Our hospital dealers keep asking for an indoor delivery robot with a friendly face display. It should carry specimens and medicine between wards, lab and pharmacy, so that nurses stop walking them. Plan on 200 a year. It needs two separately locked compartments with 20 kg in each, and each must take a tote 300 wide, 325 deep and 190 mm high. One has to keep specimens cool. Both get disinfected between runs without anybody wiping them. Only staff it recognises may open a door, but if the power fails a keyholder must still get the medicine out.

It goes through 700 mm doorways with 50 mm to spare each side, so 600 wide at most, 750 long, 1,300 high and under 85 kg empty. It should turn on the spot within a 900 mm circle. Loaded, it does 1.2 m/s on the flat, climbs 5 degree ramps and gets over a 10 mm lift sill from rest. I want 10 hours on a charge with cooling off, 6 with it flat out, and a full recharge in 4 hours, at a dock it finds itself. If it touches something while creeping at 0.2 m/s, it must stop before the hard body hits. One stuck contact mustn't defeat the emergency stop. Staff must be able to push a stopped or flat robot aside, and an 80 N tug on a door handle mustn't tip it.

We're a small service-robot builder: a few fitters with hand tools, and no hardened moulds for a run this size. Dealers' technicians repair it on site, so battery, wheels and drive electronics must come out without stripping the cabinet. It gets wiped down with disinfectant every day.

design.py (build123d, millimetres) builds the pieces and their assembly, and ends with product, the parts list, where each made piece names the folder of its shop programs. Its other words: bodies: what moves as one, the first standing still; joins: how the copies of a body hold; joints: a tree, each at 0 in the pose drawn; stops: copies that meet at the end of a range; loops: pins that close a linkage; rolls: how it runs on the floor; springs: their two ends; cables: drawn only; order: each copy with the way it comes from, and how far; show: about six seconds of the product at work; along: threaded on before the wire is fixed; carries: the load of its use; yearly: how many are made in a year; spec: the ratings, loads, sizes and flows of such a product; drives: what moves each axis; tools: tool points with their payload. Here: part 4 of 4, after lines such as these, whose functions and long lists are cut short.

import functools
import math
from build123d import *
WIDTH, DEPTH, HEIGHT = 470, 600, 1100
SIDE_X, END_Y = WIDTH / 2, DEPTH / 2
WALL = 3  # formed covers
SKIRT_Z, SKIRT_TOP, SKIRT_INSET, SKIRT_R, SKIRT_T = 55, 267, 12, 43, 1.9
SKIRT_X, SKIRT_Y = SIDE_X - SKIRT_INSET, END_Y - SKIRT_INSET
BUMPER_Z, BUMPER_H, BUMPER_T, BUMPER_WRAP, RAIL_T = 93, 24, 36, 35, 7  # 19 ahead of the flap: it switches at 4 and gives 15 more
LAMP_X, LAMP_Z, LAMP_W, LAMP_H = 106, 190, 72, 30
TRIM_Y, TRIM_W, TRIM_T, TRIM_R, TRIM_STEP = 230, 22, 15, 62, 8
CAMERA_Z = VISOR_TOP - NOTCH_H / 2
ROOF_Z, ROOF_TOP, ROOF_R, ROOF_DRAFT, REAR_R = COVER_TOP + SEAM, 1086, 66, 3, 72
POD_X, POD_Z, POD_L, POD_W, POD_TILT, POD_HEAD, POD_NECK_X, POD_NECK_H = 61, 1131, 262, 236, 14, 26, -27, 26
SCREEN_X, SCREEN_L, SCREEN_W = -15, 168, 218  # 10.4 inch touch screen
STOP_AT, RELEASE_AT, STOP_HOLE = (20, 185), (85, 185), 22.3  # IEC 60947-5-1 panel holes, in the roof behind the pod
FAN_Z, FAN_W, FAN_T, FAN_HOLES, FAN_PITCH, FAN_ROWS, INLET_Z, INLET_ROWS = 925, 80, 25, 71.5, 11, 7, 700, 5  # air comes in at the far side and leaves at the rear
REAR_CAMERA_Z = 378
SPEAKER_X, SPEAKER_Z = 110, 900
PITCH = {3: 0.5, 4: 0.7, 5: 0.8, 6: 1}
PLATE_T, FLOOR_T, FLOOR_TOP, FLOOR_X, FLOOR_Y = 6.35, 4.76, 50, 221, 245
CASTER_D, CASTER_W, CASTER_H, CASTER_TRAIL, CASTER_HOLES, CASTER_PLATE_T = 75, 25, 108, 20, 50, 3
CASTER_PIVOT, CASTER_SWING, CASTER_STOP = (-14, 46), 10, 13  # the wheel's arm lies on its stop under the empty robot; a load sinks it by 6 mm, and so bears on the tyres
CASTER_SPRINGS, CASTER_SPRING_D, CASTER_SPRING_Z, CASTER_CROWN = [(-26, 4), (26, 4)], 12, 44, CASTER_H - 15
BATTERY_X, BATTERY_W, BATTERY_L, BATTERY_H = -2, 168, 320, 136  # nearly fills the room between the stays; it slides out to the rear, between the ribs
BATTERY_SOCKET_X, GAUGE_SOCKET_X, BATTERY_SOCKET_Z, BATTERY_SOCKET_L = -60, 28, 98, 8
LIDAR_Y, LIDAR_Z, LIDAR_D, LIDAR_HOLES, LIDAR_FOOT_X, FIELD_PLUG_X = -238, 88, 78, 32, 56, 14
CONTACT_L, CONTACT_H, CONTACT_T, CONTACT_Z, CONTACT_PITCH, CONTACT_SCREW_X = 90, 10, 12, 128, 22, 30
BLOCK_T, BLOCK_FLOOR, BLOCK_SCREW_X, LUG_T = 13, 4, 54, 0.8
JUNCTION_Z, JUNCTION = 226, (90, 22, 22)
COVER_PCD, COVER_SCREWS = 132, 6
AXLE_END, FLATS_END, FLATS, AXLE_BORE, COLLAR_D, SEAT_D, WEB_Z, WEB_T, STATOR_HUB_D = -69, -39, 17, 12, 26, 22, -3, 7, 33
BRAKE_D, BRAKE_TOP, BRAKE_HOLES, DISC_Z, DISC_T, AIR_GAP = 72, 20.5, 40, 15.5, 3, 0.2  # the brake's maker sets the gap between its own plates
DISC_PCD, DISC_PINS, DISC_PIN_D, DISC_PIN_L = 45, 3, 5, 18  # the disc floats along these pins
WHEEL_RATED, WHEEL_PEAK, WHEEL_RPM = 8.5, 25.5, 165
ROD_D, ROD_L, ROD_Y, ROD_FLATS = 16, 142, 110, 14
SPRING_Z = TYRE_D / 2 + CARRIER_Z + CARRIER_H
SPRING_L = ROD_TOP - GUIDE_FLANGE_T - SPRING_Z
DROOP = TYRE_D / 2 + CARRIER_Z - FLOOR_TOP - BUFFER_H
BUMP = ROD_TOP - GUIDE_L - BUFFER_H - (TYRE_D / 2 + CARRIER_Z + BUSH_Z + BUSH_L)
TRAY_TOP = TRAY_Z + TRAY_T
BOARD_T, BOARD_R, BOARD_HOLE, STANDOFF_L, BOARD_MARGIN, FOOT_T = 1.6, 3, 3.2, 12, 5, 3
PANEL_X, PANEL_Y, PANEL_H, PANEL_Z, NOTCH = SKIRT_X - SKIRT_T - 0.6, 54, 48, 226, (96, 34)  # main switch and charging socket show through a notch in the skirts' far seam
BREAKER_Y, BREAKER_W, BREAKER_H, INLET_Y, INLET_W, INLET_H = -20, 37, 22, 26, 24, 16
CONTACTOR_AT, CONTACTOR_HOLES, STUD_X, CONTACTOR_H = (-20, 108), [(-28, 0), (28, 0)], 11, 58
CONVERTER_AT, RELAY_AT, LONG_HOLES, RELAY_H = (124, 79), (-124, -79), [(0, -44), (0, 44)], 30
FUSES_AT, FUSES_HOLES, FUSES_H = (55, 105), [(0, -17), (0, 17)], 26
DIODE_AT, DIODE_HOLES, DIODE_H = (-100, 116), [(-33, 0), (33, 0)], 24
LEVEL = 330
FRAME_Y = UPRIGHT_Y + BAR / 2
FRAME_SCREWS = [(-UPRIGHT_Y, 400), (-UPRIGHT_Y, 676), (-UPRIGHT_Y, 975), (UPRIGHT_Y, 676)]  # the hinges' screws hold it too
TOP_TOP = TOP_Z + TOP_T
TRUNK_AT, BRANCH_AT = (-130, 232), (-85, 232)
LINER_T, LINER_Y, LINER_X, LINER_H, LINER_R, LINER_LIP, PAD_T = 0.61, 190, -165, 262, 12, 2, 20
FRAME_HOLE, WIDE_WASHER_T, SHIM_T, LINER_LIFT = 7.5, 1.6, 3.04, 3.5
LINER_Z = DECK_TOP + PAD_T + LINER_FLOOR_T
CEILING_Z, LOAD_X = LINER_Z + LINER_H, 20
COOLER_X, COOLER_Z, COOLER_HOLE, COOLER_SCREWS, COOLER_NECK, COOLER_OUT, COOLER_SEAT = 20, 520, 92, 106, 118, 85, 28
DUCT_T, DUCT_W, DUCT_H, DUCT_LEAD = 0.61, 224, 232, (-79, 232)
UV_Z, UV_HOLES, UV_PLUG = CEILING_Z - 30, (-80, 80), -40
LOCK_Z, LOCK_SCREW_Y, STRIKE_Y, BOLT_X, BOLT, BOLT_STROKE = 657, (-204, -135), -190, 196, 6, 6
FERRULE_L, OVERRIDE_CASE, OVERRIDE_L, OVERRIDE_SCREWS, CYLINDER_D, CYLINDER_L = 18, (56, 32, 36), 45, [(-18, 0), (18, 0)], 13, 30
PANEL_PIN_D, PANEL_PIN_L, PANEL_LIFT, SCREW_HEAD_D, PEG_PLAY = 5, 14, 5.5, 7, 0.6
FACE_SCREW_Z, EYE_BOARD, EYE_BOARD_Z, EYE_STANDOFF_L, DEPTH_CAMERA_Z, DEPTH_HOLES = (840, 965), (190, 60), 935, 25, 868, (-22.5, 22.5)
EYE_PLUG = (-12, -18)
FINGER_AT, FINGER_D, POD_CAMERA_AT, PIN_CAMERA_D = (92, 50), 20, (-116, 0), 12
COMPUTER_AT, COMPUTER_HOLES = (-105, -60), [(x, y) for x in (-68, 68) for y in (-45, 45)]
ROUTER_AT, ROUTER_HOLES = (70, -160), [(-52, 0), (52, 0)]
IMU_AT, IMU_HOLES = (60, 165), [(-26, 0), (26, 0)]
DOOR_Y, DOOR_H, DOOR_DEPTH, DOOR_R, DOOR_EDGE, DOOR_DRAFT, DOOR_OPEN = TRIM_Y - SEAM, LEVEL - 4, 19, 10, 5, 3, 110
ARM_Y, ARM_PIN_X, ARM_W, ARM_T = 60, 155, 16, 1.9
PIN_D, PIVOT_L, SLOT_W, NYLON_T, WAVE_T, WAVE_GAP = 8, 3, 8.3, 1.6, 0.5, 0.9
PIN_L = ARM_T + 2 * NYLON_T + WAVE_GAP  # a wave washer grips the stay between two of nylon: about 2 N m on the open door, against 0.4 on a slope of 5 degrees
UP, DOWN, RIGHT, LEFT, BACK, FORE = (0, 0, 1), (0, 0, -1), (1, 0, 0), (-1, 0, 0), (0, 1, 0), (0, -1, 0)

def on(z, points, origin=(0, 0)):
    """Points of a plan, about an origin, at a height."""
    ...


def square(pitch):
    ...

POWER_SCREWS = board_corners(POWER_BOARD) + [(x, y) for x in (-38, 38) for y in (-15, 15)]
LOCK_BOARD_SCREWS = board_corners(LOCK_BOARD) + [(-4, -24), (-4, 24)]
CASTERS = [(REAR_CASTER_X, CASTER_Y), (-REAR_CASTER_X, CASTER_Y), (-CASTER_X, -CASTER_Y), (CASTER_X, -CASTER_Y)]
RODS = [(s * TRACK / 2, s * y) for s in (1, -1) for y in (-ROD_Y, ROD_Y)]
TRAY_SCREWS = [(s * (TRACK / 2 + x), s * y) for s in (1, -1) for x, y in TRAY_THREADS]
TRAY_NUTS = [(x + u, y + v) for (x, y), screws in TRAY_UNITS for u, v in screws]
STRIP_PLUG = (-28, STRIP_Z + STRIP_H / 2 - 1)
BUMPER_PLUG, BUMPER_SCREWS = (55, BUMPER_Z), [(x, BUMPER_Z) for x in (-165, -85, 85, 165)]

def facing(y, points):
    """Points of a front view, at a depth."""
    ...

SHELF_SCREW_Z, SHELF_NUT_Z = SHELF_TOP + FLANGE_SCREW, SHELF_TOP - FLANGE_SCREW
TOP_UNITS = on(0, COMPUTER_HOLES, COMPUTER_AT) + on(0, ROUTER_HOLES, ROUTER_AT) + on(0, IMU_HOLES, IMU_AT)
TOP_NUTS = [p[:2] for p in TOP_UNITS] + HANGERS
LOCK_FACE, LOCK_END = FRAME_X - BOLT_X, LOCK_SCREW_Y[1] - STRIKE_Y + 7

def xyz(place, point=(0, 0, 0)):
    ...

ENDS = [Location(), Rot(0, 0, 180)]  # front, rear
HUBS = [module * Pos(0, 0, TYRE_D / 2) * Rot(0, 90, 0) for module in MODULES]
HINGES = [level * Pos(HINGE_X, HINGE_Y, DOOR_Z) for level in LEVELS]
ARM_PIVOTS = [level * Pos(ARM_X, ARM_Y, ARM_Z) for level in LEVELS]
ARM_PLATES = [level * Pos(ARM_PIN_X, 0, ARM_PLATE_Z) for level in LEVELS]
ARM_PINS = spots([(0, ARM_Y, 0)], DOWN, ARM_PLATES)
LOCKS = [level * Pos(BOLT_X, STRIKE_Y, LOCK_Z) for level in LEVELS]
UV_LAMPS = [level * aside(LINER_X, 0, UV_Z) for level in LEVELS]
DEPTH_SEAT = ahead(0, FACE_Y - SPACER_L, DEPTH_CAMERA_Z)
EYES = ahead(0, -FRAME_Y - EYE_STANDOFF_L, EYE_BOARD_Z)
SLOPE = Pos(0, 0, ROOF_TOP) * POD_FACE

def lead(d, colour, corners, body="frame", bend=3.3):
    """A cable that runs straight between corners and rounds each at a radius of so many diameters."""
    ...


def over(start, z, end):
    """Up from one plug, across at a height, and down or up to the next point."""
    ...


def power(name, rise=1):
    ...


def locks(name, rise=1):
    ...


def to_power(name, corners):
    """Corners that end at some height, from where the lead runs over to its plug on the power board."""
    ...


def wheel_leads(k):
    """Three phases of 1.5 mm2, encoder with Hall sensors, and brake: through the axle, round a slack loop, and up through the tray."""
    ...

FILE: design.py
def skirt_leads(end):
    """Lamps, strip, sonar and bumper, to the skirt's own junction."""
    wall, back = SKIRT_T - SKIRT_Y, SKIRT_T - SKIRT_Y + JUNCTION[2]
    ways = [(3.5, "grey", [(s * LAMP_X, -LAMP_Y, LAMP_Z), (s * LAMP_X, wall + 14, LAMP_Z), (s * LAMP_X, wall + 14, JUNCTION_Z), (s * JUNCTION[0] / 2, wall + 14, JUNCTION_Z)]) for s in (1, -1)]
    ways += [(3, "white", [*facing(-PLUG_Y, [STRIP_PLUG]), *facing(wall + 17, [STRIP_PLUG]), (STRIP_PLUG[0], wall + 17, JUNCTION_Z + JUNCTION[1] / 2)]),
             (3, "grey", [(0, -SONAR_Y, LAMP_Z), (0, -248, LAMP_Z), (0, -248, JUNCTION_Z), (0, back, JUNCTION_Z)]),
             (4, "yellow", [*facing(-PLUG_Y, [BUMPER_PLUG]), *facing(-205, [BUMPER_PLUG]), (BUMPER_PLUG[0], -205, JUNCTION_Z), (36, -240, JUNCTION_Z), (36, back, JUNCTION_Z)])]
    return [lead(d, colour, [xyz(end, p) for p in corners]) for d, colour, corners in ways]


def service_loop(end, x, y, top):
    """Corners from a skirt's junction, down and up again: the skirt can be drawn off by 300 before it is unplugged."""
    return [xyz(end, p) for p in [(x, SKIRT_T - SKIRT_Y + JUNCTION[2], JUNCTION_Z), (x, y, JUNCTION_Z), (x, y, 85), (x - 47, y, 85), (x - 47, y, top)]]


def charge_tail(colour, z, x, y):
    return lead(3.6, colour, [(0, CHARGE_Y, z), (0, y + 18, z), (x, y, z + 30), (x, y, JUNCTION_Z), (x, SKIRT_Y - SKIRT_T - JUNCTION[2], JUNCTION_Z)])


def branch(name, d, offset, height, corners):
    """From the lock board down the rear bay."""
    x, y = BRANCH_AT[0] + offset[0], BRANCH_AT[1] + offset[1]
    return lead(d, "black", [*over(locks(name), height, (x, y, corners[0][2])), *corners])


def release_cable(k, corners):
    """A steel core in a steel sheath, from a lock's ferrule to the side of the override's case."""
    start, end = xyz(LOCKS[k], (0, LOCK_END + FERRULE_L, 0)), (OVERRIDE_CASE[0] / 2, *corners[-1][1:])
    return lead(4, "black", [start, (BOLT_X, 130, start[2]), *corners, end], bend=8)


def to_computer(x, corners, z=TOP_TOP + 21):
    """Corners in the front of the top bay, then into the computer's front sockets."""
    return [*corners, (x, -172, z), (x, COMPUTER_AT[1] - 80, z)]


STUD_Z, TERMINAL_Z, CONVERTER_Z, RELAY_Z, DIODE_Z = (TRAY_TOP + h for h in (CONTACTOR_H, 22, 36, RELAY_H, DIODE_H))
LIVE_STUD, DRIVE_STUD = [(CONTACTOR_AT[0] + x, CONTACTOR_AT[1], STUD_Z) for x in (-STUD_X, STUD_X)]
BATTERY_Y, BATTERY_Z, SWITCH_X, SOCKET_Y = BATTERY_L / 2 + BATTERY_SOCKET_L, FLOOR_TOP + BATTERY_SOCKET_Z, 36 - PANEL_X, COMPUTER_AT[1] + 80
LAMP_Y, SONAR_Y, PLUG_Y = SKIRT_Y - BOARD_T, SKIRT_Y - SKIRT_T - 17, SKIRT_Y - 8
TRUNK_X, TRUNK_Y, HEADER_H = *TRUNK_AT, 10
CONVERTER_FUSE, CHARGE_FUSE = [on(TRAY_TOP + FUSES_H, [(-13, y), (13, y)], FUSES_AT) for y in (6, -6)]  # the two ends of each way
POLES_X, GAUGE_X, OVERRIDE_Y = BATTERY_X + BATTERY_SOCKET_X, BATTERY_X + GAUGE_SOCKET_X, FRAME_Y + 20
CHARGE_Y, BUTTON_Z = SKIRT_Y + BLOCK_FLOOR - LUG_T - 2.2, ROOF_TOP - WALL - 28

# Rails
#   25.6 V, 60 Ah battery, 60 A peak, fused inside -> main switch (50 A breaker) -> contactor -> motor driver, 6 mm2 -> each phase (8 A, 24 A peak) 1.5 mm2 in silicone
#        47 ohm across the contactor keep the driver's capacitors charged; the controller closes it two seconds after switching on, and the doors don't open it
#   25.6 V after the main switch, 6 mm2 -> the fuse block's first way, 15 A -> converter -> 12 V, 20 A -> power board, 2.5 mm2
#   29.2 V, 23 A: charge strips or charging socket -> charge diode, 2.5 mm2 in silicone -> the fuse block's second way, 30 A -> the battery's stud of the main switch, 6 mm2
#   12 V power board, 20 A fuse -> 2 A fuse -> lamps, light strips, sonars; 1 A fuse -> controller, safety relay, driver's logic; 3 A fuse -> contactor coil, brakes 2 x 0.8 A;
#        trunk (11 A, 2.5 mm2, XT60 plugs; RS485 and door loop in a lead of their own) -> lock board
#   12 V lock board -> 7 A fuse -> cooler 5 A, switched by the board; 5 A fuse -> computer with lidar and router, 4 A; 2 A fuse -> touch screen 1 A, eye board, fan;
#        1.5 A fuse -> override's contact, door switches, UV lamps 2 x 0.4 A; a 0.75 A resettable fuse for each lock, which passes its 2 A for half a second and cuts it in a few
#        Power, lock and eye boards each make their own 5 V. No two sockets of a board are alike unless their leads may be swapped
#   12 V, 3 A reserve from the battery, live with the main switch off and after the battery's low-charge cut-off -> release button -> brakes
# Watts: computer, lidar and router 48, screen 10, brakes 5 (pulsed at half duty once they are off), strips 7 (half duty), other lights, fan and sonars 6, contactor, relay and logic 8;
#        these 84 are 91 at the battery, and 121 with 30 for driving: 12.7 hours from 1536 Wh. With the cooler running flat out, 186 W and 8.3 hours
# Drives: each motor's phases, and its encoder with the Hall sensors, go to its channel of the driver; each brake goes to the power board
# Stop: two channels, each through its own contact of the stop button, to the safety relay, which also watches the contactor's mirror contact and both encoders.
#        Its contacts break the feed of the contactor's coil and of both brakes, and each of the driver's two torque-off inputs
#   An open door, the override's key or the release button breaks the feed of the torque-off inputs. While the button is held the brakes are off, and the robot can be pushed
#   A bumper's first chain opens the driver's limit input for that direction: within 5 ms the motors brake at the tyres' grip, and then drive only away from it.
#        From 0.2 m/s the laden robot stops in 7 mm, on a wet floor in 13, of the 15 that the bumper gives
#   Its second chain goes to the safety relay, which trips if the wheels still turn toward that bumper after 0.15 s,
#        or at over 0.2 m/s in reverse or with something in the lidar's near field (1 m)
# The UV lamps are fed through both door switches. Lidar, cameras, card reader, inertial unit, router, speaker: on the computer
# Each lead is drawn as its sheath, without its cores, its plugs and the ties that hold it to posts and plates
cables = [
    lead(5, "red", [(POLES_X - 6, BATTERY_Y, BATTERY_Z), *over((POLES_X - 6, BATTERY_Y + 20, BATTERY_Z), 289, (-164, BREAKER_Y - 10, PANEL_Z)), (SWITCH_X, BREAKER_Y - 10, PANEL_Z)]),
    lead(5, "red", [(SWITCH_X, BREAKER_Y + 10, PANEL_Z), *over((-164, BREAKER_Y + 10, PANEL_Z), 278, LIVE_STUD)]),
    lead(5, "red", over(DRIVE_STUD, 278, (-9, 52.5, TERMINAL_Z))),
    lead(5, "black", [(POLES_X + 6, BATTERY_Y, BATTERY_Z), *over((POLES_X + 6, BATTERY_Y + 30, BATTERY_Z), 289, (9, 52.5, TERMINAL_Z))]),
    lead(5, "red", [(LIVE_STUD[0], LIVE_STUD[1] + 5, STUD_Z - 3), (LIVE_STUD[0], 146, STUD_Z - 3), (CONVERTER_FUSE[0][0], 146, STUD_Z - 3), (*CONVERTER_FUSE[0][:2], STUD_Z - 3), CONVERTER_FUSE[0]]),
    lead(3.6, "red", over(CONVERTER_FUSE[1], 252, (116, 107, CONVERTER_Z))),
    lead(3.6, "black", over((132, 107, CONVERTER_Z), 262, (15, 52.5, TERMINAL_Z))),
    lead(6, "orange", over((96, 52, CONVERTER_Z), 258, power("supply", HEADER_H))),
    charge_tail("red", CONTACT_Z + CONTACT_PITCH / 2, -14, 244),
    charge_tail("black", CONTACT_Z - CONTACT_PITCH / 2, -24, 236),
    lead(6, "orange", [*service_loop(ENDS[1], -18, -222, 300), (DIODE_AT[0] - 6, DIODE_AT[1] + 6, 300), (DIODE_AT[0] - 6, DIODE_AT[1] + 6, DIODE_Z)]),
    lead(6, "orange", [(24 - PANEL_X, INLET_Y, PANEL_Z), (-172, INLET_Y, PANEL_Z), (-172, 70, 250), (DIODE_AT[0] - 20, DIODE_AT[1], 250), (DIODE_AT[0] - 20, DIODE_AT[1], DIODE_Z)]),
    lead(3.6, "red", [(DIODE_AT[0] + 16, DIODE_AT[1] + 8, DIODE_Z), (DIODE_AT[0] + 16, DIODE_AT[1] + 8, 243), (-60, 152, 243), (FUSES_AT[0], 152, 243), (FUSES_AT[0], 122, 243), (*CHARGE_FUSE[1][:2], 243), CHARGE_FUSE[1]]),
    lead(5, "red", over(CHARGE_FUSE[0], 327, (SWITCH_X - 3, BREAKER_Y - 10, PANEL_Z + 3.5))),
    lead(3.6, "black", over((DIODE_AT[0] + 16, DIODE_AT[1] - 8, DIODE_Z), 258, (3, 52.5, TERMINAL_Z))),
    lead(3, "grey", to_power("dock", [(DIODE_AT[0], DIODE_AT[1] - 19, TRAY_TOP + 12), (DIODE_AT[0], 80, TRAY_TOP + 12), (DIODE_AT[0], 80, 243)])),
    lead(4, "grey", to_power("battery", [(GAUGE_X, BATTERY_Y, BATTERY_Z), (GAUGE_X, BATTERY_Y + 15, BATTERY_Z), (GAUGE_X, BATTERY_Y + 15, 270), (GAUGE_X, 10, 270)])),
    *wheel_leads(0),
    *wheel_leads(1),
    lead(4, "grey", over((-4, -52, TERMINAL_Z), 246, power("driver"))),
    lead(4, "green", over((4, -52, TERMINAL_Z), 264, (RELAY_AT[0] - 12, RELAY_AT[1] + 24, RELAY_Z))),
    lead(3, "green", [(FIELD_PLUG_X, LIDAR_Y + 43, LIDAR_Z + 12), *over((FIELD_PLUG_X, -182, LIDAR_Z + 12), 292, (RELAY_AT[0] - 12, RELAY_AT[1] - 24, RELAY_Z))]),
    lead(3.5, "blue", to_power("contactor", [(CONTACTOR_AT[0], CONTACTOR_AT[1] - 30, 215), (CONTACTOR_AT[0], 65, 215), (CONTACTOR_AT[0], 65, 252)])),
    lead(4, "yellow", over((RELAY_AT[0], RELAY_AT[1] - 24, RELAY_Z), 248, power("relay in"))),
    lead(4, "yellow", over((RELAY_AT[0], RELAY_AT[1] + 24, RELAY_Z), 256, power("relay out"))),
    *skirt_leads(ENDS[0]),
    *skirt_leads(ENDS[1]),
    lead(7, "black", to_power("skirt 1", service_loop(ENDS[0], -35, -195, 280))),
    lead(7, "black", to_power("skirt 2", service_loop(ENDS[1], -35, -195, 280))),
    lead(6, "yellow", [*over(power("roof"), 309, (-94, 222, 309))[:3], (TRUNK_X + 5.5, TRUNK_Y, 309), (TRUNK_X + 5.5, TRUNK_Y, BUTTON_Z + 14), (-40, 205, BUTTON_Z + 14),
                       (-20, STOP_AT[1], BUTTON_Z), (STOP_AT[0] - 18, STOP_AT[1], BUTTON_Z)]),
    lead(4, "yellow", [(STOP_AT[0] + 18, STOP_AT[1], BUTTON_Z), (RELEASE_AT[0] - 18, RELEASE_AT[1], BUTTON_Z)]),
    lead(7, "black", [*over(power("trunk", HEADER_H), 300, (-116, 190, 300))[:3], (TRUNK_X - 5.5, TRUNK_Y, 300), *over(locks("trunk", HEADER_H), 1056, (TRUNK_X - 5.5, TRUNK_Y, 300))[2::-1]]),
    lead(3.5, "grey", [*over(power("bus"), 318, (-168, 190, 318))[:3], (-168, 246, 318), (TRUNK_X, TRUNK_Y + 6, 318), (TRUNK_X, TRUNK_Y + 6, 1040), (-162, 246, 1040), (*locks("bus")[:2], 1040), locks("bus")]),
    lead(5, "blue", [(0, LIDAR_Y + 47, LIDAR_Z + 12), (0, -172, LIDAR_Z + 12), (-24, -172, 318), (-90, 195, 318), (TRUNK_X, TRUNK_Y - 6, 318), (TRUNK_X, TRUNK_Y - 6, 1068),
                     (-150, 55, 1068), (-150, 55, 1026), (-150, SOCKET_Y, 1026)]),
    lead(3, "grey", [(0, END_Y - WALL - 9, REAR_CAMERA_Z), (0, 272, REAR_CAMERA_Z), (-155, 272, REAR_CAMERA_Z), (-155, 272, 1019), (-172, 240, 1019), (-172, 50, 1019), (-157, 35, 1019), (-157, SOCKET_Y, 1019)]),
    lead(2.5, "black", [*over(locks("fan"), 1034, (-20, 112, 1034))[:3], (-20, 240, 1034), (-20, 240, FAN_Z + 60), (-20, END_Y - 20, FAN_Z + 60), (-20, END_Y - 20, FAN_Z + FAN_W / 2)]),
    branch("cooler", 4, (DUCT_LEAD[0] - BRANCH_AT[0], 0), 1044, [(COOLER_X - 70, BRANCH_AT[1], COOLER_Z)]),
    branch("lock 1", 3, (0, 0.5), 1053, [(100, STRIKE_Y + 37, LOCK_Z), (BOLT_X - 22, STRIKE_Y + 37, LOCK_Z)]),
    branch("lock 2", 3, (1.5, -5.5), 1038, [(100, STRIKE_Y + 37, LOCK_Z + LEVEL), (BOLT_X - 22, STRIKE_Y + 37, LOCK_Z + LEVEL)]),
    *[branch(f"uv {k + 1}", 3, offset, height, [xyz(UV_LAMPS[k], (UV_PLUG, y, z)) for y, z in ((LOCK_Z - UV_Z, 40), (0, 40), (0, 8))])
      for k, (offset, height) in enumerate([((-5, 3.5), 1058), ((-5, -3.5), 1048)])],
    lead(5, "black", [*over(locks("computer"), 1044, (-133, 68, 1044))[:3], (-133, 45, 1026), (-133, SOCKET_Y, 1026)]),
    lead(3, "white", [*over(locks("eyes"), 1064, (-105, -200, 1064))[:3], (EYE_PLUG[0], -266, 1064), xyz(EYES, (*EYE_PLUG, -13)), xyz(EYES, (*EYE_PLUG, 0))]),
    lead(4, "black", over(locks("screen"), 1060, xyz(SLOPE, (SCREEN_X, 30, -19)))),
    lead(4, "blue", [(-60, SOCKET_Y, 1026), (-60, 45, 1026), (*xyz(SLOPE, (SCREEN_X, 0, -19))[:2], 1040), xyz(SLOPE, (SCREEN_X, 0, -19))]),
    lead(2.5, "grey", [xyz(SLOPE, p) for p in [(FINGER_AT[0], FINGER_AT[1] - 14, -5), (FINGER_AT[0], 10, -12), (SCREEN_X + 45, 10, -13)]]),
    lead(2.5, "grey", [xyz(SLOPE, p) for p in [(*POD_CAMERA_AT, -9), (*POD_CAMERA_AT, -17.5), (SCREEN_X - 45, 0, -17.5)]]),
    lead(3, "grey", to_computer(-60, [(0, WALL + 9 - END_Y, CAMERA_Z), (0, -272, CAMERA_Z), (0, -272, 1026)])),
    lead(3, "grey", to_computer(-75, [(0, -TRIM_Y - TRIM_W / 2, HEIGHT), (0, -TRIM_Y - TRIM_W / 2, 1056), (-75, -205, 1054)])),
    lead(4, "grey", to_computer(-90, [xyz(DEPTH_SEAT, (50, 0, 12)), (110, -275, DEPTH_CAMERA_Z), (110, -268, 1038), (-90, -215, 1038)])),
    lead(3, "grey", to_computer(-120, [(45, -291, 801), (122, -286, 801), (122, -280, 1046), (-120, -225, 1046)])),
    lead(4, "blue", [(42, ROUTER_AT[1] - 34, 1019), (42, -212, 1019), (-145, -212, 1019), (-145, COMPUTER_AT[1] - 80, 1019)]),
    lead(3, "grey", [(IMU_AT[0], IMU_AT[1] - 24, 1019), (IMU_AT[0], 52, 1019), (-80, 52, 1019), (-80, SOCKET_Y, 1019)]),
    lead(3, "black", [(SPEAKER_X + 38, 278, SPEAKER_Z), (165, 272, SPEAKER_Z), (165, 272, 1033), (165, 62, 1033), (-100, 62, 1033), (-100, SOCKET_Y, 1033)]),
    release_cable(0, [(165, OVERRIDE_Y, LOCK_Z), (100, OVERRIDE_Y, LOCK_Z), (65, OVERRIDE_Y, SHELF_SCREW_Z - 8)]),
    release_cable(1, [(160, 225, LOCK_Z + LEVEL), (160, 225, 770), (110, OVERRIDE_Y, SHELF_SCREW_Z + 8)]),
    lead(3, "white", [*over(locks("override"), 1036, (-32, 215, 800)), (-45, OVERRIDE_Y, 730), (-45, OVERRIDE_Y, SHELF_SCREW_Z), (-OVERRIDE_CASE[0] / 2, OVERRIDE_Y, SHELF_SCREW_Z)]),
]


# ================================================================ product
def each(name, count, group=0):
    """The names of that many copies: the first such group, or a later one."""
    return [f"{name}-{group * count + k + 1}" for k in range(count)]


def some(name, *numbers):
    return [f"{name}-{k}" for k in numbers]


def nth(k, *names):
    return [f"{name}-{k}" for name in names]


def made(material, finish, *names, **more):
    return {name: {"folder": name.lower().replace(" ", "_"), "material": material, "finish": finish, **more} for name in names}


def standard(size, *names, **more):
    return {name: {"bought": size, **more} for name in names}

def unit(description, finish, material="ABS", **grams):
    """The parts of a bought unit with their masses; a part with threads gives (grams, threads)."""
    parts = {name.replace("_", " "): value if isinstance(value, tuple) else (value, None) for name, value in grams.items()}
    return {name: {"bought": description, "finish": finish, "material": material, "grams": g, **({"threads": t} if t else {})} for name, (g, t) in parts.items()}


def female(d, points, depth, way):
    """Tapped holes in a face that looks that way."""
    return [{"male": False, "d": d, "pitch": PITCH[d], "from": list(p), "to": [c - depth * w for c, w in zip(p, way)]} for p in points]


def put(names, way=None, travel=30, **more):
    return {"put": [names] if isinstance(names, str) else names, **({"from": list(way), "travel": travel} if way else {}), **more}


def group(name, *steps):
    return {"group": name, "steps": list(steps)}


def joined(how, names, to):
    return [[name, to, how] for name in names]


def wheel_steps(k):
    """One hub motor with its carrier is built on the bench, and let down the rods onto the lower buffers; the chassis is on a stand."""
    out, inward = (RIGHT, LEFT) if k == 1 else (LEFT, RIGHT)
    return [
        group(f"stack {k}", put(f"Stator hub-{k}"), put(f"Stator-{k}", inward, 50), put(f"Lead bush-{k}", out)),
        group(f"stator {k}", put(f"Axle-{k}"), put(f"Key-{k}", DOWN), put(f"@stack {k}", out, 70), put(f"Encoder head-{k}", inward), put(f"Circlip-{k}", out),
              put(nth(k, "Brake", "Brake disc"), out, 50), put(each("Brake screw", 4, k - 1), inward)),
        group(f"hub cover {k}", put(f"Hub cover-{k}"), put(nth(k, "Cover bearing inner ring", "Cover bearing outer ring"), out), put(f"Encoder ring-{k}", out),
              put(f"@stator {k}", out, 70), put(f"Shaft seal-{k}", inward, 50), put(f"Lead potting-{k}", inward)),
        group(f"wheel {k}", put(f"Hub shell-{k}"), put(f"Tyre-{k}", inward, 60), put(nth(k, "Bearing inner ring", "Bearing outer ring"), inward, 70), put(each("Disc pin", DISC_PINS, k - 1), out),
              put(f"Rotor-{k}", inward, 60), put(f"@hub cover {k}", inward, 80), put(each("Hub screw", COVER_SCREWS, k - 1), inward)),
        group(f"drive {k}", put(f"Carrier-{k}"), put(each("Ball bushing", 2, k - 1), UP, 50), put(f"@wheel {k}", DOWN, 130), put(f"Axle clamp-{k}", DOWN, 90), put(each("Clamp screw", 4, k - 1), DOWN, 90)),
        put(each("Guide rod", 2, k - 1), UP), put(each("Rod foot screw", 2, k - 1), DOWN), put(each("Buffer", 2, k - 1), UP, 160), put(f"@drive {k}", UP, 220),
        put(each("Buffer", 2, k + 1), UP, 60), put(each("Spring", 2, k - 1), UP, 100), put(each("Spring guide", 2, k - 1), UP, 40),
        put(f"Spring plate-{k}", UP), put(each("Rod screw", 2, k - 1), UP), put(f"Stay screw-{k}", UP)]


def stay_steps(k):
    """The door stay is put together on the bench, and its bar is tilted in through the opening."""
    corner = xyz(ARM_PLATES[k - 1], (0, LINER_Y, 0))
    return [
        group(f"stay {k}", put(f"Door stay plate-{k}"), put(f"Friction washer-{2 * k - 1}", DOWN), put(f"Door stay-{k}", DOWN), put(f"Friction washer-{2 * k}", DOWN), put(f"Wave washer-{k}", DOWN),
              put(f"Stay pin-{k}", DOWN), put(f"Door stay block-{k}", DOWN), put(f"Stay pivot-{k}", UP)),
        put(f"@stay {k}", turn={"at": corner, "axis": RIGHT, "angle": 15}, path=[[0, -5, -5], [260, -5, -5]]), put(f"Stay shim-{k}", path=[[0, 0, -20], [0, 20, -20], [100, 20, -20]])]


def door_steps(k):
    leaf = [name for name in bodies[f"door {k}"] if not name.startswith(("Stay", "Door stay"))]
    return [
        group(f"door {k}", put(f"Door skin-{k}"), put([*each("Hinge block", 3, k - 1), f"Latch block-{k}"], LEFT), put(f"Door core-{k}", LEFT), put(f"Door liner-{k}", LEFT),
              put(f"Handle-{k}", RIGHT), put(each("Handle screw", 2, k - 1), LEFT), put(f"Strike-{k}", LEFT), put(each("Strike screw", 2, k - 1), LEFT),
              put(nth(k, "Hinge leaf", "Hinge foot"), BACK), put(each("Leaf screw", 4, k - 1), LEFT), put(f"Gasket-{k}", LEFT)),
        put(f"@door {k}", RIGHT, 380, aside={f"Lock bolt-{k}": [0, BOLT_STROKE, 0]}), put(each("Hinge screw", 4, k - 1), RIGHT),
        put(each("Stay block screw", 2, k - 1), path=[[-40, 0, 0], [-40, 0, -30], [150, 0, -30]], aside={name: [DOOR_Y, 2 * DOOR_Y, 0] for name in leaf})]


def skirt_steps(k, skirt, *extras):
    out, inward = (FORE, BACK) if k == 1 else (BACK, FORE)
    return [
        group(f"lamps {k}", put(f"Fascia-{k}"), put(each("Lamp housing", 2, k - 1), inward, 60), put(each("Insert", 4, k - 1), inward), put(each("Lamp lens", 2, k - 1), out),
              put(each("Lamp board", 2, k - 1), inward, 60), put(each("Lamp screw", 4, k - 1), inward)),
        group(f"skirt {k}", put(skirt), put(f"Light strip-{k}", out, 310), put(f"@lamps {k}", out, 70), put(each("Fascia screw", 4, k - 1), inward), put(nth(k, "Sonar", "Skirt junction"), inward),
              put(nth(k, "Bumper", "Bumper rail"), out, 60), put(each("Bumper screw", 4, k - 1), inward), *extras),
        put(f"@skirt {k}", out, 320)]


ALUMINIUM, SHEET, STEEL, STAINLESS = "aluminium 6061-T6", "aluminium 5052-H32", "mild steel S235", "stainless steel 304"
WHITE, DARK, BLACK = "#f1f2f5 paint", "#3b3e48 paint", "#1b1e28 paint"
SLOPE_UP = [round(math.sin(math.radians(POD_TILT)), 4), 0, round(math.cos(math.radians(POD_TILT)), 4)]
STOP_THREAD = {"d": 22, "pitch": 1, "from": [0, 0, -WALL], "to": [0, 0, -WALL - 12]}
NORMAL_IN = [-c for c in SLOPE_UP]
CASTOR = "spring-loaded swivel castor 75 mm, 50 kg, sealed ball bearings, preload 80 N, 7 N/mm over 6 mm"
EDGE = "safety bumper edge 24 x 36 on its rail, two normally closed contact chains 24 V 1 A"
KEYED = "key-operated release for two sheathed cables, with a normally closed contact 24 V 2 A"
RELEASE = "brake release push button 22 mm, spring return, one normally open and one normally closed contact 24 V 3 A"

pieces = {
    **made(STEEL, "black paint", "Floor plate", "Cross rib", "Long rib", "Caster pocket"),
    **made(STEEL, "zinc steel", "Battery strap"),
    **made("structural steel S355", "zinc steel", "Axle clamp"),
    **made("steel DC01", "black paint", "Lidar bracket"),
    **made("steel C45", "blackened steel", "Axle"),
    **made("spring steel", "blackened steel", "Spring"),
    **made("PA6", "white plastic", "Spring guide"),
    **made(ALUMINIUM, "aluminium", "Side post", "Inner post", "Stay", "Stator hub", "Hub shell", "Hub cover", "Carrier", "Spring plate", "Deck", "Hinge upright", "Lock upright",
           "Rear upright", "Front upright", "Roof post", "Hinge block", "Latch block", "Door stay plate", "Door stay block", "Cooler frame"),
    **made(SHEET, "aluminium", "Tray", "Shelf", "Top plate", "Face plate", "Cover lug", "Panel lug", "Hanger", "Cooler duct"),
    **made(SHEET, BLACK, "Front skirt", "Rear skirt"),
    **made(STAINLESS, "stainless steel", "Door frame", "Cold liner", "Upper liner", "Liner floor", "Liner ceiling", "Door liner", "Strike", "Handle", "Door stay", "Stay shim", "Trim tab"),
    **made("foam", "light grey foam", "Floor pad", "Lid pad", "Side pad", "Cooler pad", "Back pad", "Door core"),  # rigid closed-cell board
    **made("foam", "dark grey foam", "Gasket", "Fan collar"),  # soft skinned polyurethane, 4 kPa
    **made("foam", "black foam", "Camera baffle"),
    **made("ABS", WHITE, "Fascia", "Front panel", "Roof", "Rear cover", "Side panel", "Door skin", "Flap", "Pod"),
    **made("ABS", "#8d92a3 paint", "Waist band"),
    **made("ABS", DARK, "Trim", "Roof fitting", "Camera bezel"),
    **made("ABS", "white plastic", "Lamp housing"),
    **made("ABS", "black plastic", "Contact block"),
    **made("PC", "#1c2030 plastic", "Visor"),
    **made("PC", "#8ff0ff plastic", "Eye lens"),
    **made("acrylic", "#1c2030 plastic", "Pod bezel"),
    **made("acrylic", "#fffff0 plastic", "Lamp lens"),
    **made("copper", "nickel", "Charge strip"),
    **made("FR4", "green plastic", "Power board", "Lock board", "Eye board", "Lamp board"),

    # the screws in wheels, suspension, frame and door fittings are set with removable threadlocker, which isn't listed as a join
    **standard("ISO4762 M6x10", "Tray screw"),
    **standard("ISO4762 M6x16", "Top screw", "Caster screw", "Post screw", "Rod foot screw"),
    **standard("ISO4762 M6x20", "Clamp screw", "Rod screw", "Upright screw"),
    **standard("ISO4762 M4x8", "Strap screw", "Bracket screw"),
    **standard("ISO4762 M4x6", "Hanger screw"),
    **standard("ISO10642 M6x16", "Floor screw"),
    **standard("ISO10642 M6x20", "Deck screw", "Stay screw"),
    **standard("ISO7040 M6", "Caster nut"),
    **standard("ISO7089 M4", "Band washer", "Pod washer"),
    **standard("FOOT 12x6", "Battery cushion"),
    **standard("ISO7380 M4x6", "Terminal screw"),
    **standard("ISO2338 5x18", "Disc pin"),
    **standard("ISO2338 5x14", "Panel pin"),
    **standard("ISO2338 2.5x10", "Dowel"),
    **standard("NYLON M8", "Friction washer"),
    **standard("ISO7380 M5x12", "Shelf screw"),
    **standard("ISO7380 M4x8", "Lidar screw", "Unit screw", "Fascia screw", "Block screw", "Computer screw", "Override screw", "Bumper screw"),
    **standard("ISO7380 M4x10", "Contact screw", "Band screw", "Face screw"),
    **standard("ISO7380 M4x10", "Skirt screw", finish="blackened steel"),
    **standard("ISO7380 M4x12", "Hub screw", "Brake screw", "Roof post screw"),
    **standard("ISO7380 M4x16", "Pod screw"),
    **standard("ISO7380 M3x6", "Power board screw", "Lock board screw", "Eye board screw"),
    **standard("ISO7380 M3x22", "Camera screw"),
    **standard("ISO7380 M3x8", "Bezel screw", finish="blackened steel"),
    **standard("TAPPING 2.9x9.5", "Lamp screw", "Tab screw"),
    **standard("CLINCH M4", "Tray nut", "Lug nut", "Shelf nut", "Top nut", "Flange nut"),
    **standard("STANDOFF M3x12", "Tray standoff", "Top standoff"),
    **standard("STANDOFF M3x25", "Eye standoff"),
    **standard("INSERT M4x6", "Insert"),
    **standard("INSERT M3x5", "Pod insert"),
    **standard("BEARING 6003", "Bearing inner ring", "Bearing outer ring"),
    **standard("BEARING 6004", "Cover bearing inner ring", "Cover bearing outer ring"),

    # stainless, where dew settles or disinfectant is wiped
    **standard("ISO4762 M4x30", "Stay block screw", finish="stainless steel"),
    **standard("ISO4762 M4x35", "Cooler screw", finish="stainless steel"),
    **standard("ISO7380 M4x8", "Lock screw", "UV screw", "Panel screw", finish="stainless steel"),
    **standard("CLINCH M4", "Frame nut", finish="stainless steel", material="hardened stainless steel A286"),  # the type for stainless sheet of up to 90 HRB
    **standard("ISO7380 M4x10", "Strike screw", "Leaf screw", "Side screw", "Rear screw", finish="stainless steel"),
    **standard("ISO7380 M4x12", "Hinge screw", "Fan screw", "Frame screw", "Stay plate screw", finish="stainless steel"),
    **standard("ISO7380 M5x25", "Handle screw", finish="stainless steel"),
    **standard("ISO7089 M4", "Side washer", "Rear washer", "Fan washer", finish="stainless steel"),
    **standard("DIN137 M8", "Wave washer", finish="stainless steel"),
    **unit("thick washer DIN 7349, 4.3 x 12 x 1.6", "stainless steel", STAINLESS, Frame_washer=1.2),

    **unit(CASTOR, "zinc steel", "steel", Caster_plate=130, Caster_fork=160, Caster_arm=70),
    **unit(CASTOR, "blackened steel", "spring steel", Caster_spring=13),
    **unit(CASTOR, "grey rubber", "PA6", Caster_wheel=110),
    **unit("frameless outer-rotor brushless motor 124 x 32, 24 V 250 W, 8.5 N m, with Hall sensors", "copper", "steel", Stator=1150),
    **unit("frameless outer-rotor brushless motor 124 x 32, 24 V 250 W, 8.5 N m, with Hall sensors", "steel", "steel", Rotor=560),
    **unit("spring-applied brake 72 mm with floating disc, 12 V 10 W, 8 N m", "blackened steel", "steel", Brake=(350, female(4, on(WEB_Z + WEB_T, square(BRAKE_HOLES)), 7, DOWN)), Brake_disc=60),
    **unit("magnetic ring encoder, 4096 counts, 5 V", "black plastic", Encoder_head=4, Encoder_ring=14),
    **unit("parallel key DIN 6885 A 6 x 6 x 18", "steel", "steel", Key=5),
    **unit("circlip DIN 471 22 x 1.2", "blackened steel", "spring steel", Circlip=1.5),
    **unit("shaft seal 20 x 35 x 5 NBR", "black rubber", "rubber NBR", Shaft_seal=7),
    **unit("solid tyre 170 x 44, non-marking", "dark grey rubber", "rubber", Tyre=370),
    **unit("linear shaft 16 h6 x 142, hardened and ground, ends tapped M6, with spanner flats", "steel", "steel", Guide_rod=(217, female(6, [(0, 0, 0)], 16, DOWN) + female(6, [(0, 0, ROD_L)], 16, UP))),
    **unit("linear ball bushing LM16LUU 16 x 28 x 70", "steel", "steel", Ball_bushing=145),
    **unit("rubber buffer ring 26 x 15.4 x 17", "black rubber", "rubber", Buffer=7),
    **unit("self-adhesive foam tape 15 x 8, 12 kPa at a third squeezed", "dark grey foam", "foam", Floor_tape=4),
    **unit("spacer sleeve 8 x 3.2 x 15", "aluminium", "aluminium", Camera_spacer=1.6),
    **unit("silicone cable bush 3 x 5 x 7", "black rubber", "silicone", Lead_bush=0.1),
    **unit("neutral-cure silicone sealant for electronics", "black rubber", "silicone", Lead_potting=0.8),
    **unit("rubber grommet 20 x 26, for 2.3 mm sheet", "black rubber", "rubber", Grommet=3),
    **unit("rubber grommet 20 x 26, for 6.4 mm plate", "black rubber", "rubber", Deck_grommet=4),
    **unit("rubber grommet 6 x 9, for 0.6 mm sheet", "black rubber", "rubber", Duct_grommet=0.5),
    **unit("LiFePO4 battery 25.6 V 60 Ah with protection board, thermistor, 60 A fuse, shrouded keyed socket, RS485 gauge and a 12 V 3 A reserve outlet", "blue plastic", Battery=12600),
    **unit("blade fuse block, two separate ways, with fuses of 15 A and 30 A", "black plastic", Fuse_block=45),
    **unit("crimp ring terminal M4, 2.5 mm2", "tin", "copper", Ring_terminal=0.3),
    **unit("two-channel servo driver 24 V, 2 x 15 A, 2 x 30 A peak, with two safe-torque-off inputs, a limit input for each direction, encoder outputs and a 12 V logic supply", "black paint", "aluminium", Motor_driver=430),
    **unit("DC contactor 60 A, coil 12 V 3 W, with mirror contact and precharge resistor 47 ohm 15 W", "black plastic", Contactor=165),
    **unit("configurable two-channel safety relay 12 V 3 W with speed and direction monitor for two encoders, feedback loop, three force-guided contacts 6 A", "yellow plastic", Safety_relay=180),
    **unit("ideal-diode module 60 V 30 A, two inputs, with a sense contact", "black paint", "aluminium", Charge_diode=60),
    **unit("snap-in charging socket, two poles, keyed, 60 V 30 A", "black plastic", Charging_socket=12),
    **unit("keyed harness junction, ten ways of 3 A and two of 30 A", "black plastic", Skirt_junction=35),
    **unit("DC converter 24 V to 12 V 20 A", "aluminium", "aluminium", Converter=290),
    **unit("main switch: snap-in rocker circuit breaker 50 A 32 V", "black plastic", Main_switch=45),
    **unit("3D lidar, 16 lines, 12 V 8 W, with a field output", "black paint", "aluminium", Lidar=(520, female(4, on(0, square(LIDAR_HOLES)), 9, DOWN))),
    **unit("ultrasonic sensor pair 40 kHz, 12 V, RS485", "black plastic", Sonar=25),
    **unit(EDGE, "black rubber", "rubber EPDM", Bumper=170),
    **unit(EDGE, "black paint", "aluminium", Bumper_rail=(110, female(4, facing(-SKIRT_Y, BUMPER_SCREWS), RAIL_T, BACK))),
    **unit("blue LED light strip 12 x 18 in a diffuser, self-adhesive, 12 V 7 W", "#4f9dff plastic", "PVC", Light_strip=210),
    **unit("fanless navigation computer 12 V 30 W", "black paint", "aluminium", Computer=900),
    **unit("Wi-Fi and 4G router with antennas, 12 V 4 W", "black plastic", Router=180),
    **unit("inertial measuring unit, USB 5 V", "orange paint", "aluminium", Inertial_unit=45),
    **unit("thermoelectric air-to-air cooler 12 V 60 W with fans, drip tray, thermostat and thermal cut-out", "aluminium", "aluminium", Cooler=1500),
    **unit("fan 80 x 25, 12 V 1.5 W, 50 m3/h, with threaded inserts", "black plastic", Fan=(75, female(4, on(0, square(FAN_HOLES)), 10, UP))),
    **unit("UV-C LED lamp bar with guard, 12 V 5 W", "aluminium", "aluminium", UV_lamp=(90, female(4, [(x, 0, 0) for x in UV_HOLES], 9, UP))),
    **unit("solenoid cabinet lock 12 V 24 W pulsed, 25 N, spring bolt, with door switch and cable release", "zinc steel", "steel",
           Lock=(140, female(4, [(LOCK_FACE, y - STRIKE_Y, 0) for y in LOCK_SCREW_Y], 9, RIGHT)), Lock_bolt=12),
    **unit(KEYED, "nickel", "zinc", Override_case=(160, female(4, on(0, OVERRIDE_SCREWS), 9, DOWN)), Override_cylinder=25),
    **unit("cranked piano hinge 310 x 1.5", "stainless steel", STAINLESS, Hinge_leaf=175, Hinge_foot=200),
    **{name: {"bought": f"low-head shoulder screw 8 x {length:g}, M6 x 6, hardened and nickel plated", "finish": "nickel", "material": "alloy steel 42CrMo4", "grams": 5,
              "threads": [{"male": True, "d": 6, "pitch": PITCH[6], "from": [0, 0, 0], "to": [0, 0, -6]}]} for name, length in (("Stay pin", PIN_L), ("Stay pivot", PIVOT_L))},
    **unit("depth camera, USB 5 V 3 W", "aluminium", "aluminium", Depth_camera=(75, female(3, on(0, [(x, 0) for x in DEPTH_HOLES]), 6, DOWN))),
    **unit("colour camera module, USB 5 V 1 W", "black plastic", Colour_camera=10),
    **unit("wide-angle docking camera module, USB 5 V 1 W", "black plastic", Rear_camera=8),
    **unit("face camera module, USB 5 V 1 W", "black plastic", Face_camera=8),
    **unit("bullet camera 12 mm, USB 5 V 1 W", "black plastic", Ceiling_camera=5),
    **unit("IC card reader 13.56 MHz, USB 5 V", "black plastic", Card_reader=30),
    **unit("fingerprint reader, USB 5 V", "black plastic", Fingerprint_reader=10),
    **unit("touch screen 10.4 inch with its computer, 12 V 10 W", "#d9dcde plastic", Touch_screen=520),
    **unit("boxed speaker 8 ohm 3 W", "black plastic", Speaker=70),
    **unit("emergency stop button 22 mm, latching, two normally closed contacts 24 V 3 A", "red plastic", Stop_button=(25, [{"male": True, **STOP_THREAD}])),
    **unit("emergency stop button 22 mm, latching, two normally closed contacts 24 V 3 A", "yellow plastic", Stop_contacts=(30, [{"male": False, **STOP_THREAD}])),
    **unit(RELEASE, "black plastic", Release_button=(15, [{"male": True, **STOP_THREAD}]), Release_contacts=(30, [{"male": False, **STOP_THREAD}])),
}

bodies, joints, joins, loops, stops, drives, springs = {"frame": []}, [], [], [], [], [], []
for k in (1, 2):
    centre, rod_pair = xyz(HUBS[k - 1]), (2 * k - 1, 2 * k)
    bodies[f"carrier {k}"] = [*nth(k, "Carrier", "Axle clamp", "Axle", "Key", "Stator", "Stator hub", "Lead bush", "Lead potting", "Brake", "Circlip", "Encoder head", "Bearing inner ring", "Cover bearing inner ring"),
                              *each("Ball bushing", 2, k - 1), *each("Clamp screw", 4, k - 1), *each("Brake screw", 4, k - 1)]
    bodies[f"wheel {k}"] = [*nth(k, "Hub shell", "Hub cover", "Rotor", "Brake disc", "Tyre", "Encoder ring", "Shaft seal", "Bearing outer ring", "Cover bearing outer ring"),
                            *each("Disc pin", DISC_PINS, k - 1), *each("Hub screw", COVER_SCREWS, k - 1)]
    bodies[f"door {k}"] = [*nth(k, "Door skin", "Door core", "Door liner", "Latch block", "Gasket", "Handle", "Strike", "Hinge leaf", "Door stay block", "Stay pivot"),
                           *each("Leaf screw", 4, k - 1), *each("Hinge block", 3, k - 1), *[n for name in ("Handle screw", "Strike screw", "Stay block screw") for n in each(name, 2, k - 1)]]
    bodies[f"bolt {k}"], bodies[f"stay {k}"] = [f"Lock bolt-{k}"], [f"Door stay-{k}"]
    joints += [
        {"name": f"suspension {k}", "type": "slide", "on": "frame", "moves": f"carrier {k}", "at": centre, "axis": UP, "range": [-round(DROOP, 1), round(BUMP, 1)]},
        {"name": f"wheel {k}", "type": "hinge", "on": f"carrier {k}", "moves": f"wheel {k}", "at": centre, "axis": RIGHT},
        {"name": f"bolt {k}", "type": "slide", "on": "frame", "moves": f"bolt {k}", "at": xyz(LOCKS[k - 1]), "axis": BACK, "range": [0, BOLT_STROKE]},
        {"name": f"door {k}", "type": "hinge", "on": "frame", "moves": f"door {k}", "at": xyz(HINGES[k - 1]), "axis": UP, "range": [0, DOOR_OPEN],
         "after": {f"bolt {k}": BOLT_STROKE}, "holds_by": [f"Strike-{k}", f"Lock bolt-{k}"]},
        {"name": f"stay {k}", "type": "hinge", "on": f"door {k}", "moves": f"stay {k}", "at": xyz(ARM_PIVOTS[k - 1]), "axis": UP, "holds_by": [f"Friction washer-{2 * k}", f"Door stay-{k}"]}]
    loops += [{"between": [f"stay {k}", "frame"], "type": "slot", "at": xyz(ARM_PINS[k - 1], (0, 0, NYLON_T + ARM_T)), "axis": UP, "along": RIGHT}]
    stops += [{"joint": f"suspension {k}", "at": -round(DROOP, 1), "between": [f"Carrier-{k}", f"Buffer-{2 * k}"]},
              {"joint": f"suspension {k}", "at": round(BUMP, 1), "between": [f"Ball bushing-{2 * k}", f"Buffer-{2 * k + 4}"]},
              {"joint": f"door {k}", "at": DOOR_OPEN, "between": nth(k, "Door stay", "Stay pin")}]
    drives += [{"joint": f"wheel {k}", "by": nth(k, "Stator", "Rotor"), "rated": WHEEL_RATED, "peak": WHEEL_PEAK, "speed": 6 * WHEEL_RPM, "brake": True},
               {"joint": f"bolt {k}", "by": nth(k, "Lock", "Lock bolt"), "rated": 25, "peak": 25, "speed": 80}]  # the solenoid only pulls, in pulses; the lock's own spring throws the bolt
    springs += [{"copy": f"Spring-{j}", "from": [f"carrier {k}", [*RODS[j - 1], SPRING_Z]], "to": ["frame", [*RODS[j - 1], SPRING_Z + SPRING_L]]} for j in rod_pair]
    joins += [[f"Key-{k}", f"Axle-{k}", "press"], [f"Circlip-{k}", f"Axle-{k}", "snap"], [f"Lead potting-{k}", f"Axle-{k}", "glue"],
              *joined("glue", nth(k, "Rotor", "Tyre"), f"Hub shell-{k}"), *joined("press", [f"Bearing outer ring-{k}", *each("Disc pin", DISC_PINS, k - 1)], f"Hub shell-{k}"),
              *joined("press", nth(k, "Cover bearing outer ring", "Shaft seal"), f"Hub cover-{k}"), [f"Encoder ring-{k}", f"Hub cover-{k}", "glue"],
              *joined("press", nth(k, "Stator", "Lead bush"), f"Stator hub-{k}"), [f"Encoder head-{k}", f"Stator hub-{k}", "glue"], *joined("glue", each("Ball bushing", 2, k - 1), f"Carrier-{k}"),
              *[[f"Buffer-{n}", f"Guide rod-{j}", "press"] for j in rod_pair for n in (j, j + 4)], [f"Lid pad-{k}", f"Liner ceiling-{k}", "glue"], [f"Floor pad-{k}", f"Liner floor-{k}", "glue"],
              *joined("glue", [*nth(k, "Door core", "Latch block"), *each("Hinge block", 3, k - 1)], f"Door skin-{k}"), *joined("glue", nth(k, "Door core", "Gasket"), f"Door liner-{k}")]
for k, (liner, skirt) in enumerate([("Cold liner-1", "Front skirt-1"), ("Upper liner-1", "Rear skirt-1")], 1):
    joins += [*joined("weld", [*nth(k, "Liner floor", "Liner ceiling"), "Door frame-1"], liner),  # TIG
              *joined("weld", nth(k, "Liner floor", "Liner ceiling"), "Door frame-1"),
              *joined("glue", nth(k, "Light strip", "Sonar", "Skirt junction"), skirt), *joined("glue", each("Lamp housing", 2, k - 1), f"Fascia-{k}")]
for k, (x, y) in enumerate(CASTERS, 1):
    bodies[f"fork {k}"], bodies[f"caster arm {k}"], bodies[f"caster {k}"] = [f"Caster fork-{k}", *each("Caster spring", 2, k - 1)], [f"Caster arm-{k}"], [f"Caster wheel-{k}"]
    joints += [{"name": f"swivel {k}", "type": "hinge", "on": "frame", "moves": f"fork {k}", "at": [x, y, CASTER_H - 10], "axis": UP},
               {"name": f"caster arm {k}", "type": "hinge", "on": f"fork {k}", "moves": f"caster arm {k}", "at": [x, y + CASTER_PIVOT[0], CASTER_PIVOT[1]], "axis": RIGHT, "range": [0, CASTER_SWING]},
               {"name": f"caster {k}", "type": "hinge", "on": f"caster arm {k}", "moves": f"caster {k}", "at": [x, y + CASTER_TRAIL, CASTER_D / 2], "axis": RIGHT}]
    stops += [{"joint": f"caster arm {k}", "at": angle, "between": nth(k, "Caster arm", "Caster fork")} for angle in (0, CASTER_SWING)]
    springs += [{"copy": copy, "from": [f"caster arm {k}", [x + u, y + v, CASTER_SPRING_Z]], "to": [f"fork {k}", [x + u, y + v, CASTER_CROWN]]}
                for copy, (u, v) in zip(each("Caster spring", 2, k - 1), CASTER_SPRINGS)]
    joins += [[f"Lamp lens-{k}", f"Lamp housing-{k}", "glue"], *joined("press", each("Insert", 2, k - 1), f"Lamp housing-{k}"), [f"Lug nut-{k}", f"Cover lug-{k}", "press"]]
# in the pod the tape only seals: screen, reader and camera are clamped between the bezel and their seats
joins += [
    *joined("weld", ["Cross rib-1"] + each("Long rib", 2) + each("Caster pocket", 4), "Floor plate-1"),  # MIG fillets
    *joined("press", each("Tray nut", len(TRAY_NUTS)) + each("Tray standoff", len(POWER_SCREWS)), "Tray-1"), *joined("press", each("Shelf nut", 2), "Shelf-1"),
    *joined("press", each("Top nut", len(TOP_NUTS)) + each("Flange nut", 4) + each("Top standoff", len(LOCK_BOARD_SCREWS)), "Top plate-1"), *joined("press", each("Eye standoff", 4), "Face plate-1"),
    *joined("press", some("Insert", 9, 10), "Contact block-1"), *joined("press", each("Pod insert", 4), "Pod-1"), *joined("press", each("Frame nut", 2), "Door frame-1"),
    ["Battery cushion-1", "Battery strap-1", "glue"], ["Battery cushion-2", "Battery-1", "glue"],
    *joined("press", each("Dowel", 4), "Floor plate-1"), *joined("press", each("Dowel", 4, 1) + each("Panel pin", 2), "Deck-1"),
    *joined("snap", nth(1, "Main switch", "Charging socket"), "Tray-1"), *joined("glue", each("Floor tape", 4), "Deck-1"), *joined("glue", each("Floor tape", 4, 1), "Shelf-1"),
    *joined("glue", nth(1, "Side pad", "Cooler pad", "Back pad", "Cooler frame"), "Cold liner-1"), ["Cooler duct-1", "Cooler pad-1", "glue"], ["Fan collar-1", "Cooler-1", "glue"],
    *joined("glue", nth(1, "Trim", "Visor", "Camera bezel", "Colour camera", "Flap", "Card reader") + each("Eye lens", 2) + each("Panel lug", 2) + each("Hanger", 2), "Front panel-1"),
    ["Camera baffle-1", "Depth camera-1", "glue"], *joined("glue", nth(1, "Roof fitting", "Ceiling camera"), "Trim-1"),
    *joined("glue", nth(1, "Touch screen", "Fingerprint reader", "Face camera"), "Pod bezel-1"), *joined("glue", nth(1, "Speaker", "Rear camera"), "Rear cover-1")]

order = [
    put("Floor plate-1"), put(each("Caster pocket", 4), UP, 60), put("Cross rib-1", UP, 60), put(each("Long rib", 2), UP, 60),
    *[put(nth(k, "Caster plate", "Caster fork", "Caster arm", "Caster wheel") + each("Caster spring", 2, k - 1), DOWN, 120) for k in (1, 2, 3, 4)],
    put(each("Caster screw", 16), DOWN), put(each("Caster nut", 16), UP), put(each("Stay", 2), UP), put(some("Floor screw", 5, 6), DOWN),
    *wheel_steps(1), *wheel_steps(2),
    group("strap", put("Battery strap-1"), put("Battery cushion-1", DOWN)), put("@strap", UP), put(each("Strap screw", 2), UP),
    group("lidar", put("Lidar bracket-1"), put("Lidar-1", UP), put(each("Lidar screw", 4), DOWN)), put("@lidar", UP, 80), put(each("Bracket screw", 2), UP),
    put(each("Dowel", 4), UP), put(each("Side post", 4) + each("Inner post", 4), UP, 220), put(each("Floor screw", 4), DOWN), put(each("Post screw", 4), DOWN, 110),
    group("tray", put("Tray-1"), put(each("Tray nut", len(TRAY_NUTS)) + each("Tray standoff", len(POWER_SCREWS)), DOWN), put(each("Grommet", 2), UP),
          put(nth(1, "Motor driver", "Converter", "Fuse block", "Power board", "Contactor", "Safety relay", "Charge diode"), UP), put(nth(1, "Main switch", "Charging socket"), LEFT, 50),
          put(each("Unit screw", len(TRAY_NUTS)) + each("Power board screw", len(POWER_SCREWS)), UP)),
    put("@tray", path=[[0, 0, 12], [-420, 0, 12]]), put(each("Tray screw", len(TRAY_SCREWS)), UP),
    group("deck", put("Deck-1"), put(each("Dowel", 4, 1) + each("Panel pin", 2) + ["Deck grommet-1"], UP), put(nth(1, "Hinge upright", "Lock upright", "Rear upright", "Front upright"), UP), put(each("Upright screw", 4), DOWN)),
    put("@deck", UP), put(each("Deck screw", 8), UP), put("Waist band-1", UP, 760),
    *[step for k, way in enumerate((FORE, FORE, RIGHT, RIGHT), 1) for step in (group(f"lug {k}", put(f"Cover lug-{k}"), put(f"Lug nut-{k}", way)), put(f"@lug {k}", UP))],
    put(each("Band washer", 2), UP), put(each("Band screw", 6), UP),
    put(each("Floor tape", 4), UP),
    group("shelf", put("Shelf-1"), put(each("Shelf nut", 2), RIGHT), put(each("Grommet", 2, 1), UP),
          put(nth(1, "Override case", "Override cylinder"), BACK), put(each("Override screw", 2), FORE)), put("@shelf", UP, 380),
    put(some("Shelf screw", 1, 3), BACK), put(some("Shelf screw", 2, 4), FORE), put(each("Floor tape", 4, 1), UP),
    group("top", put("Top plate-1"), put(each("Top nut", len(TOP_NUTS)) + each("Top standoff", len(LOCK_BOARD_SCREWS)), DOWN), put(some("Flange nut", 1, 2), FORE), put(some("Flange nut", 3, 4), RIGHT),
          put(each("Grommet", 2, 2) + each("Roof post", 4), UP), put(each("Roof post screw", 4), DOWN), put(nth(1, "Computer", "Router", "Inertial unit", "Lock board"), UP),
          put(each("Computer screw", len(TOP_UNITS)) + each("Lock board screw", len(LOCK_BOARD_SCREWS)) + each("Hanger screw", 2), UP)),
    put("@top", UP, 40), put(each("Top screw", 4), UP),
    group("cold box", put("Cold liner-1"), put("Liner floor-1", DOWN), put("Liner ceiling-1", UP)),
    group("upper box", put("Upper liner-1"), put("Liner floor-2", DOWN), put("Liner ceiling-2", UP)),
    group("liners", put("Door frame-1"), put(each("Frame nut", 2), LEFT), put("@cold box", LEFT), put("@upper box", LEFT), put(each("UV lamp", 2), RIGHT, 400), put(each("UV screw", 4), LEFT),
          put("Cooler frame-1", path=[[0, -20, 0], [280, -20, 0]]), *stay_steps(1), *stay_steps(2), put(each("Stay plate screw", 4), FORE), put(each("Stay plate screw", 4, 1), BACK),
          put("Lid pad-1", path=[[0, 0, 12], [-400, 0, 12]]), put("Lid pad-2", UP), put("Side pad-1", FORE), put("Cooler pad-1", BACK), put("Back pad-1", LEFT),
          put("Floor pad-1", DOWN), put("Floor pad-2", path=[[0, 0, -12], [-400, 0, -12]])),
    put("@liners", path=[[0, 0, LINER_LIFT], [440, 0, LINER_LIFT]]), put(each("Frame washer", len(FRAME_SCREWS)), RIGHT), put(each("Frame screw", len(FRAME_SCREWS)), RIGHT),
    *[put(nth(k, "Lock", "Lock bolt"), path=[[-22, 0, 0], [-22, -160, 0]]) for k in (1, 2)], put(each("Lock screw", 4), RIGHT),
    group("duct", put("Cooler duct-1"), put("Duct grommet-1", UP)), put("@duct", BACK, 100), put("Cooler-1", BACK, 160), put(each("Cooler screw", 4), BACK, 120), put("Fan collar-1", BACK),
    group("face", put("Face plate-1"), put(each("Eye standoff", 4), BACK), put(["Eye board-1", *each("Camera spacer", 2)], FORE), put(each("Eye board screw", 4), FORE),
          put("Depth camera-1", FORE), put(each("Camera screw", 2), BACK), put("Camera baffle-1", FORE)),
    put("@face", FORE), put(each("Face screw", 4), FORE),
    group("roof", put("Roof-1"), put(nth(1, "Stop button", "Release button"), UP), put(nth(1, "Stop contacts", "Release contacts"), DOWN, 90)), put("@roof", UP, 100),
    group("pod", put("Pod-1"), put(each("Pod insert", 4), SLOPE_UP)), put("@pod", UP), put(each("Pod washer", 4), UP, 70), put(each("Pod screw", 4), UP, 70),
    group("screen", put("Pod bezel-1"), put(nth(1, "Touch screen", "Fingerprint reader", "Face camera"), NORMAL_IN)), put("@screen", SLOPE_UP, 40), put(each("Bezel screw", 4), SLOPE_UP),
    group("front", put("Front panel-1"), put("Trim-1", BACK), put("Visor-1", FORE, 40), put(each("Eye lens", 2) + ["Flap-1", "Camera bezel-1"], FORE),
          put(["Colour camera-1", "Card reader-1", *each("Hanger", 2), *each("Panel lug", 2)], BACK, 80), put(each("Trim tab", 2), LEFT), put(each("Tab screw", 4), LEFT),
          put("Roof fitting-1", UP), put("Ceiling camera-1", UP)),
    put("@front", path=[[0, 0, PANEL_LIFT], [0, -120, PANEL_LIFT]]), put(each("Panel screw", 2), RIGHT),
    *door_steps(1), *door_steps(2),
    put("Side panel-1", LEFT), put(each("Side washer", 6), LEFT), put(each("Side screw", 6), LEFT),
    group("rear", put("Rear cover-1"), put(nth(1, "Speaker", "Fan", "Rear camera"), FORE, 80), put(each("Fan washer", 4), BACK), put(each("Fan screw", 4), BACK)),
    put("@rear", BACK, 90), put(each("Rear washer", 4), BACK), put(each("Rear screw", 4), BACK),
    group("battery", put("Battery-1"), put("Battery cushion-2", UP)), put("@battery", BACK, 460), put("Battery strap-2", path=[[0, 0, 2], [0, 180, 2]]), put(each("Strap screw", 2, 1), UP),
    group("contacts", put("Contact block-1"), put(some("Insert", 9, 10), FORE), put(each("Charge strip", 2), BACK), put(each("Contact screw", 4), FORE),
          put(each("Ring terminal", 2), FORE), put(each("Terminal screw", 2), FORE)),
    *skirt_steps(1, "Front skirt-1"),
    *skirt_steps(2, "Rear skirt-1", put("@contacts", BACK, 50), put(each("Block screw", 2), FORE)),
    put(each("Skirt screw", 4), RIGHT), put(each("Skirt screw", 4, 1), LEFT),
]

product = {
    "name": "Hospital delivery robot",
    "yearly": 200,
    "pieces": pieces,
    "bodies": bodies,
    "joins": joins,
    "joints": joints,
    "loops": loops,
    "stops": stops,
    "springs": springs,
    "drives": drives,
    "rolls": {"along": FORE, "wheels": [[f"wheel {k}", f"Tyre-{k}"] for k in (1, 2)] + [[f"caster {k}", f"Caster wheel-{k}"] for k in (1, 2, 3, 4)]},
    "tools": [{"on": f"Liner floor-{k + 1}", "at": [LOAD_X, 0, LINER_Z + k * LEVEL], "payload_kg": 20} for k in (0, 1)],
    "carries": [{"on": [floor], "newtons": 200} for floor in each("Liner floor", 2)],
    "cables": cables,
    "order": order,
    "show": [
        {"light": True, "seconds": 0.3},
        {"move": {"roll": 600}, "seconds": 2},
        {"move": {"bolt 1": BOLT_STROKE}, "seconds": 0.15},
        {"move": {"bolt 2": BOLT_STROKE}, "seconds": 0.15},
        {"move": {"door 1": 80, "door 2": 105}, "seconds": 1.3},
        {"move": {"door 1": 0, "door 2": 0}, "seconds": 1.3},
        {"move": {"bolt 1": 0, "bolt 2": 0}, "seconds": 0.3},
        {"move": {f"swivel {k}": 180 for k in (1, 2, 3, 4)}, "seconds": 0.6},
        {"move": {"roll": 0}, "seconds": 1.6},
    ],
    "spec": {"size": [None, 2 * (SKIRT_Y + BUMPER_T), 1170], "grams": 65000, "volts": 25.6, "watts": 121, "run_hours": 10},
}
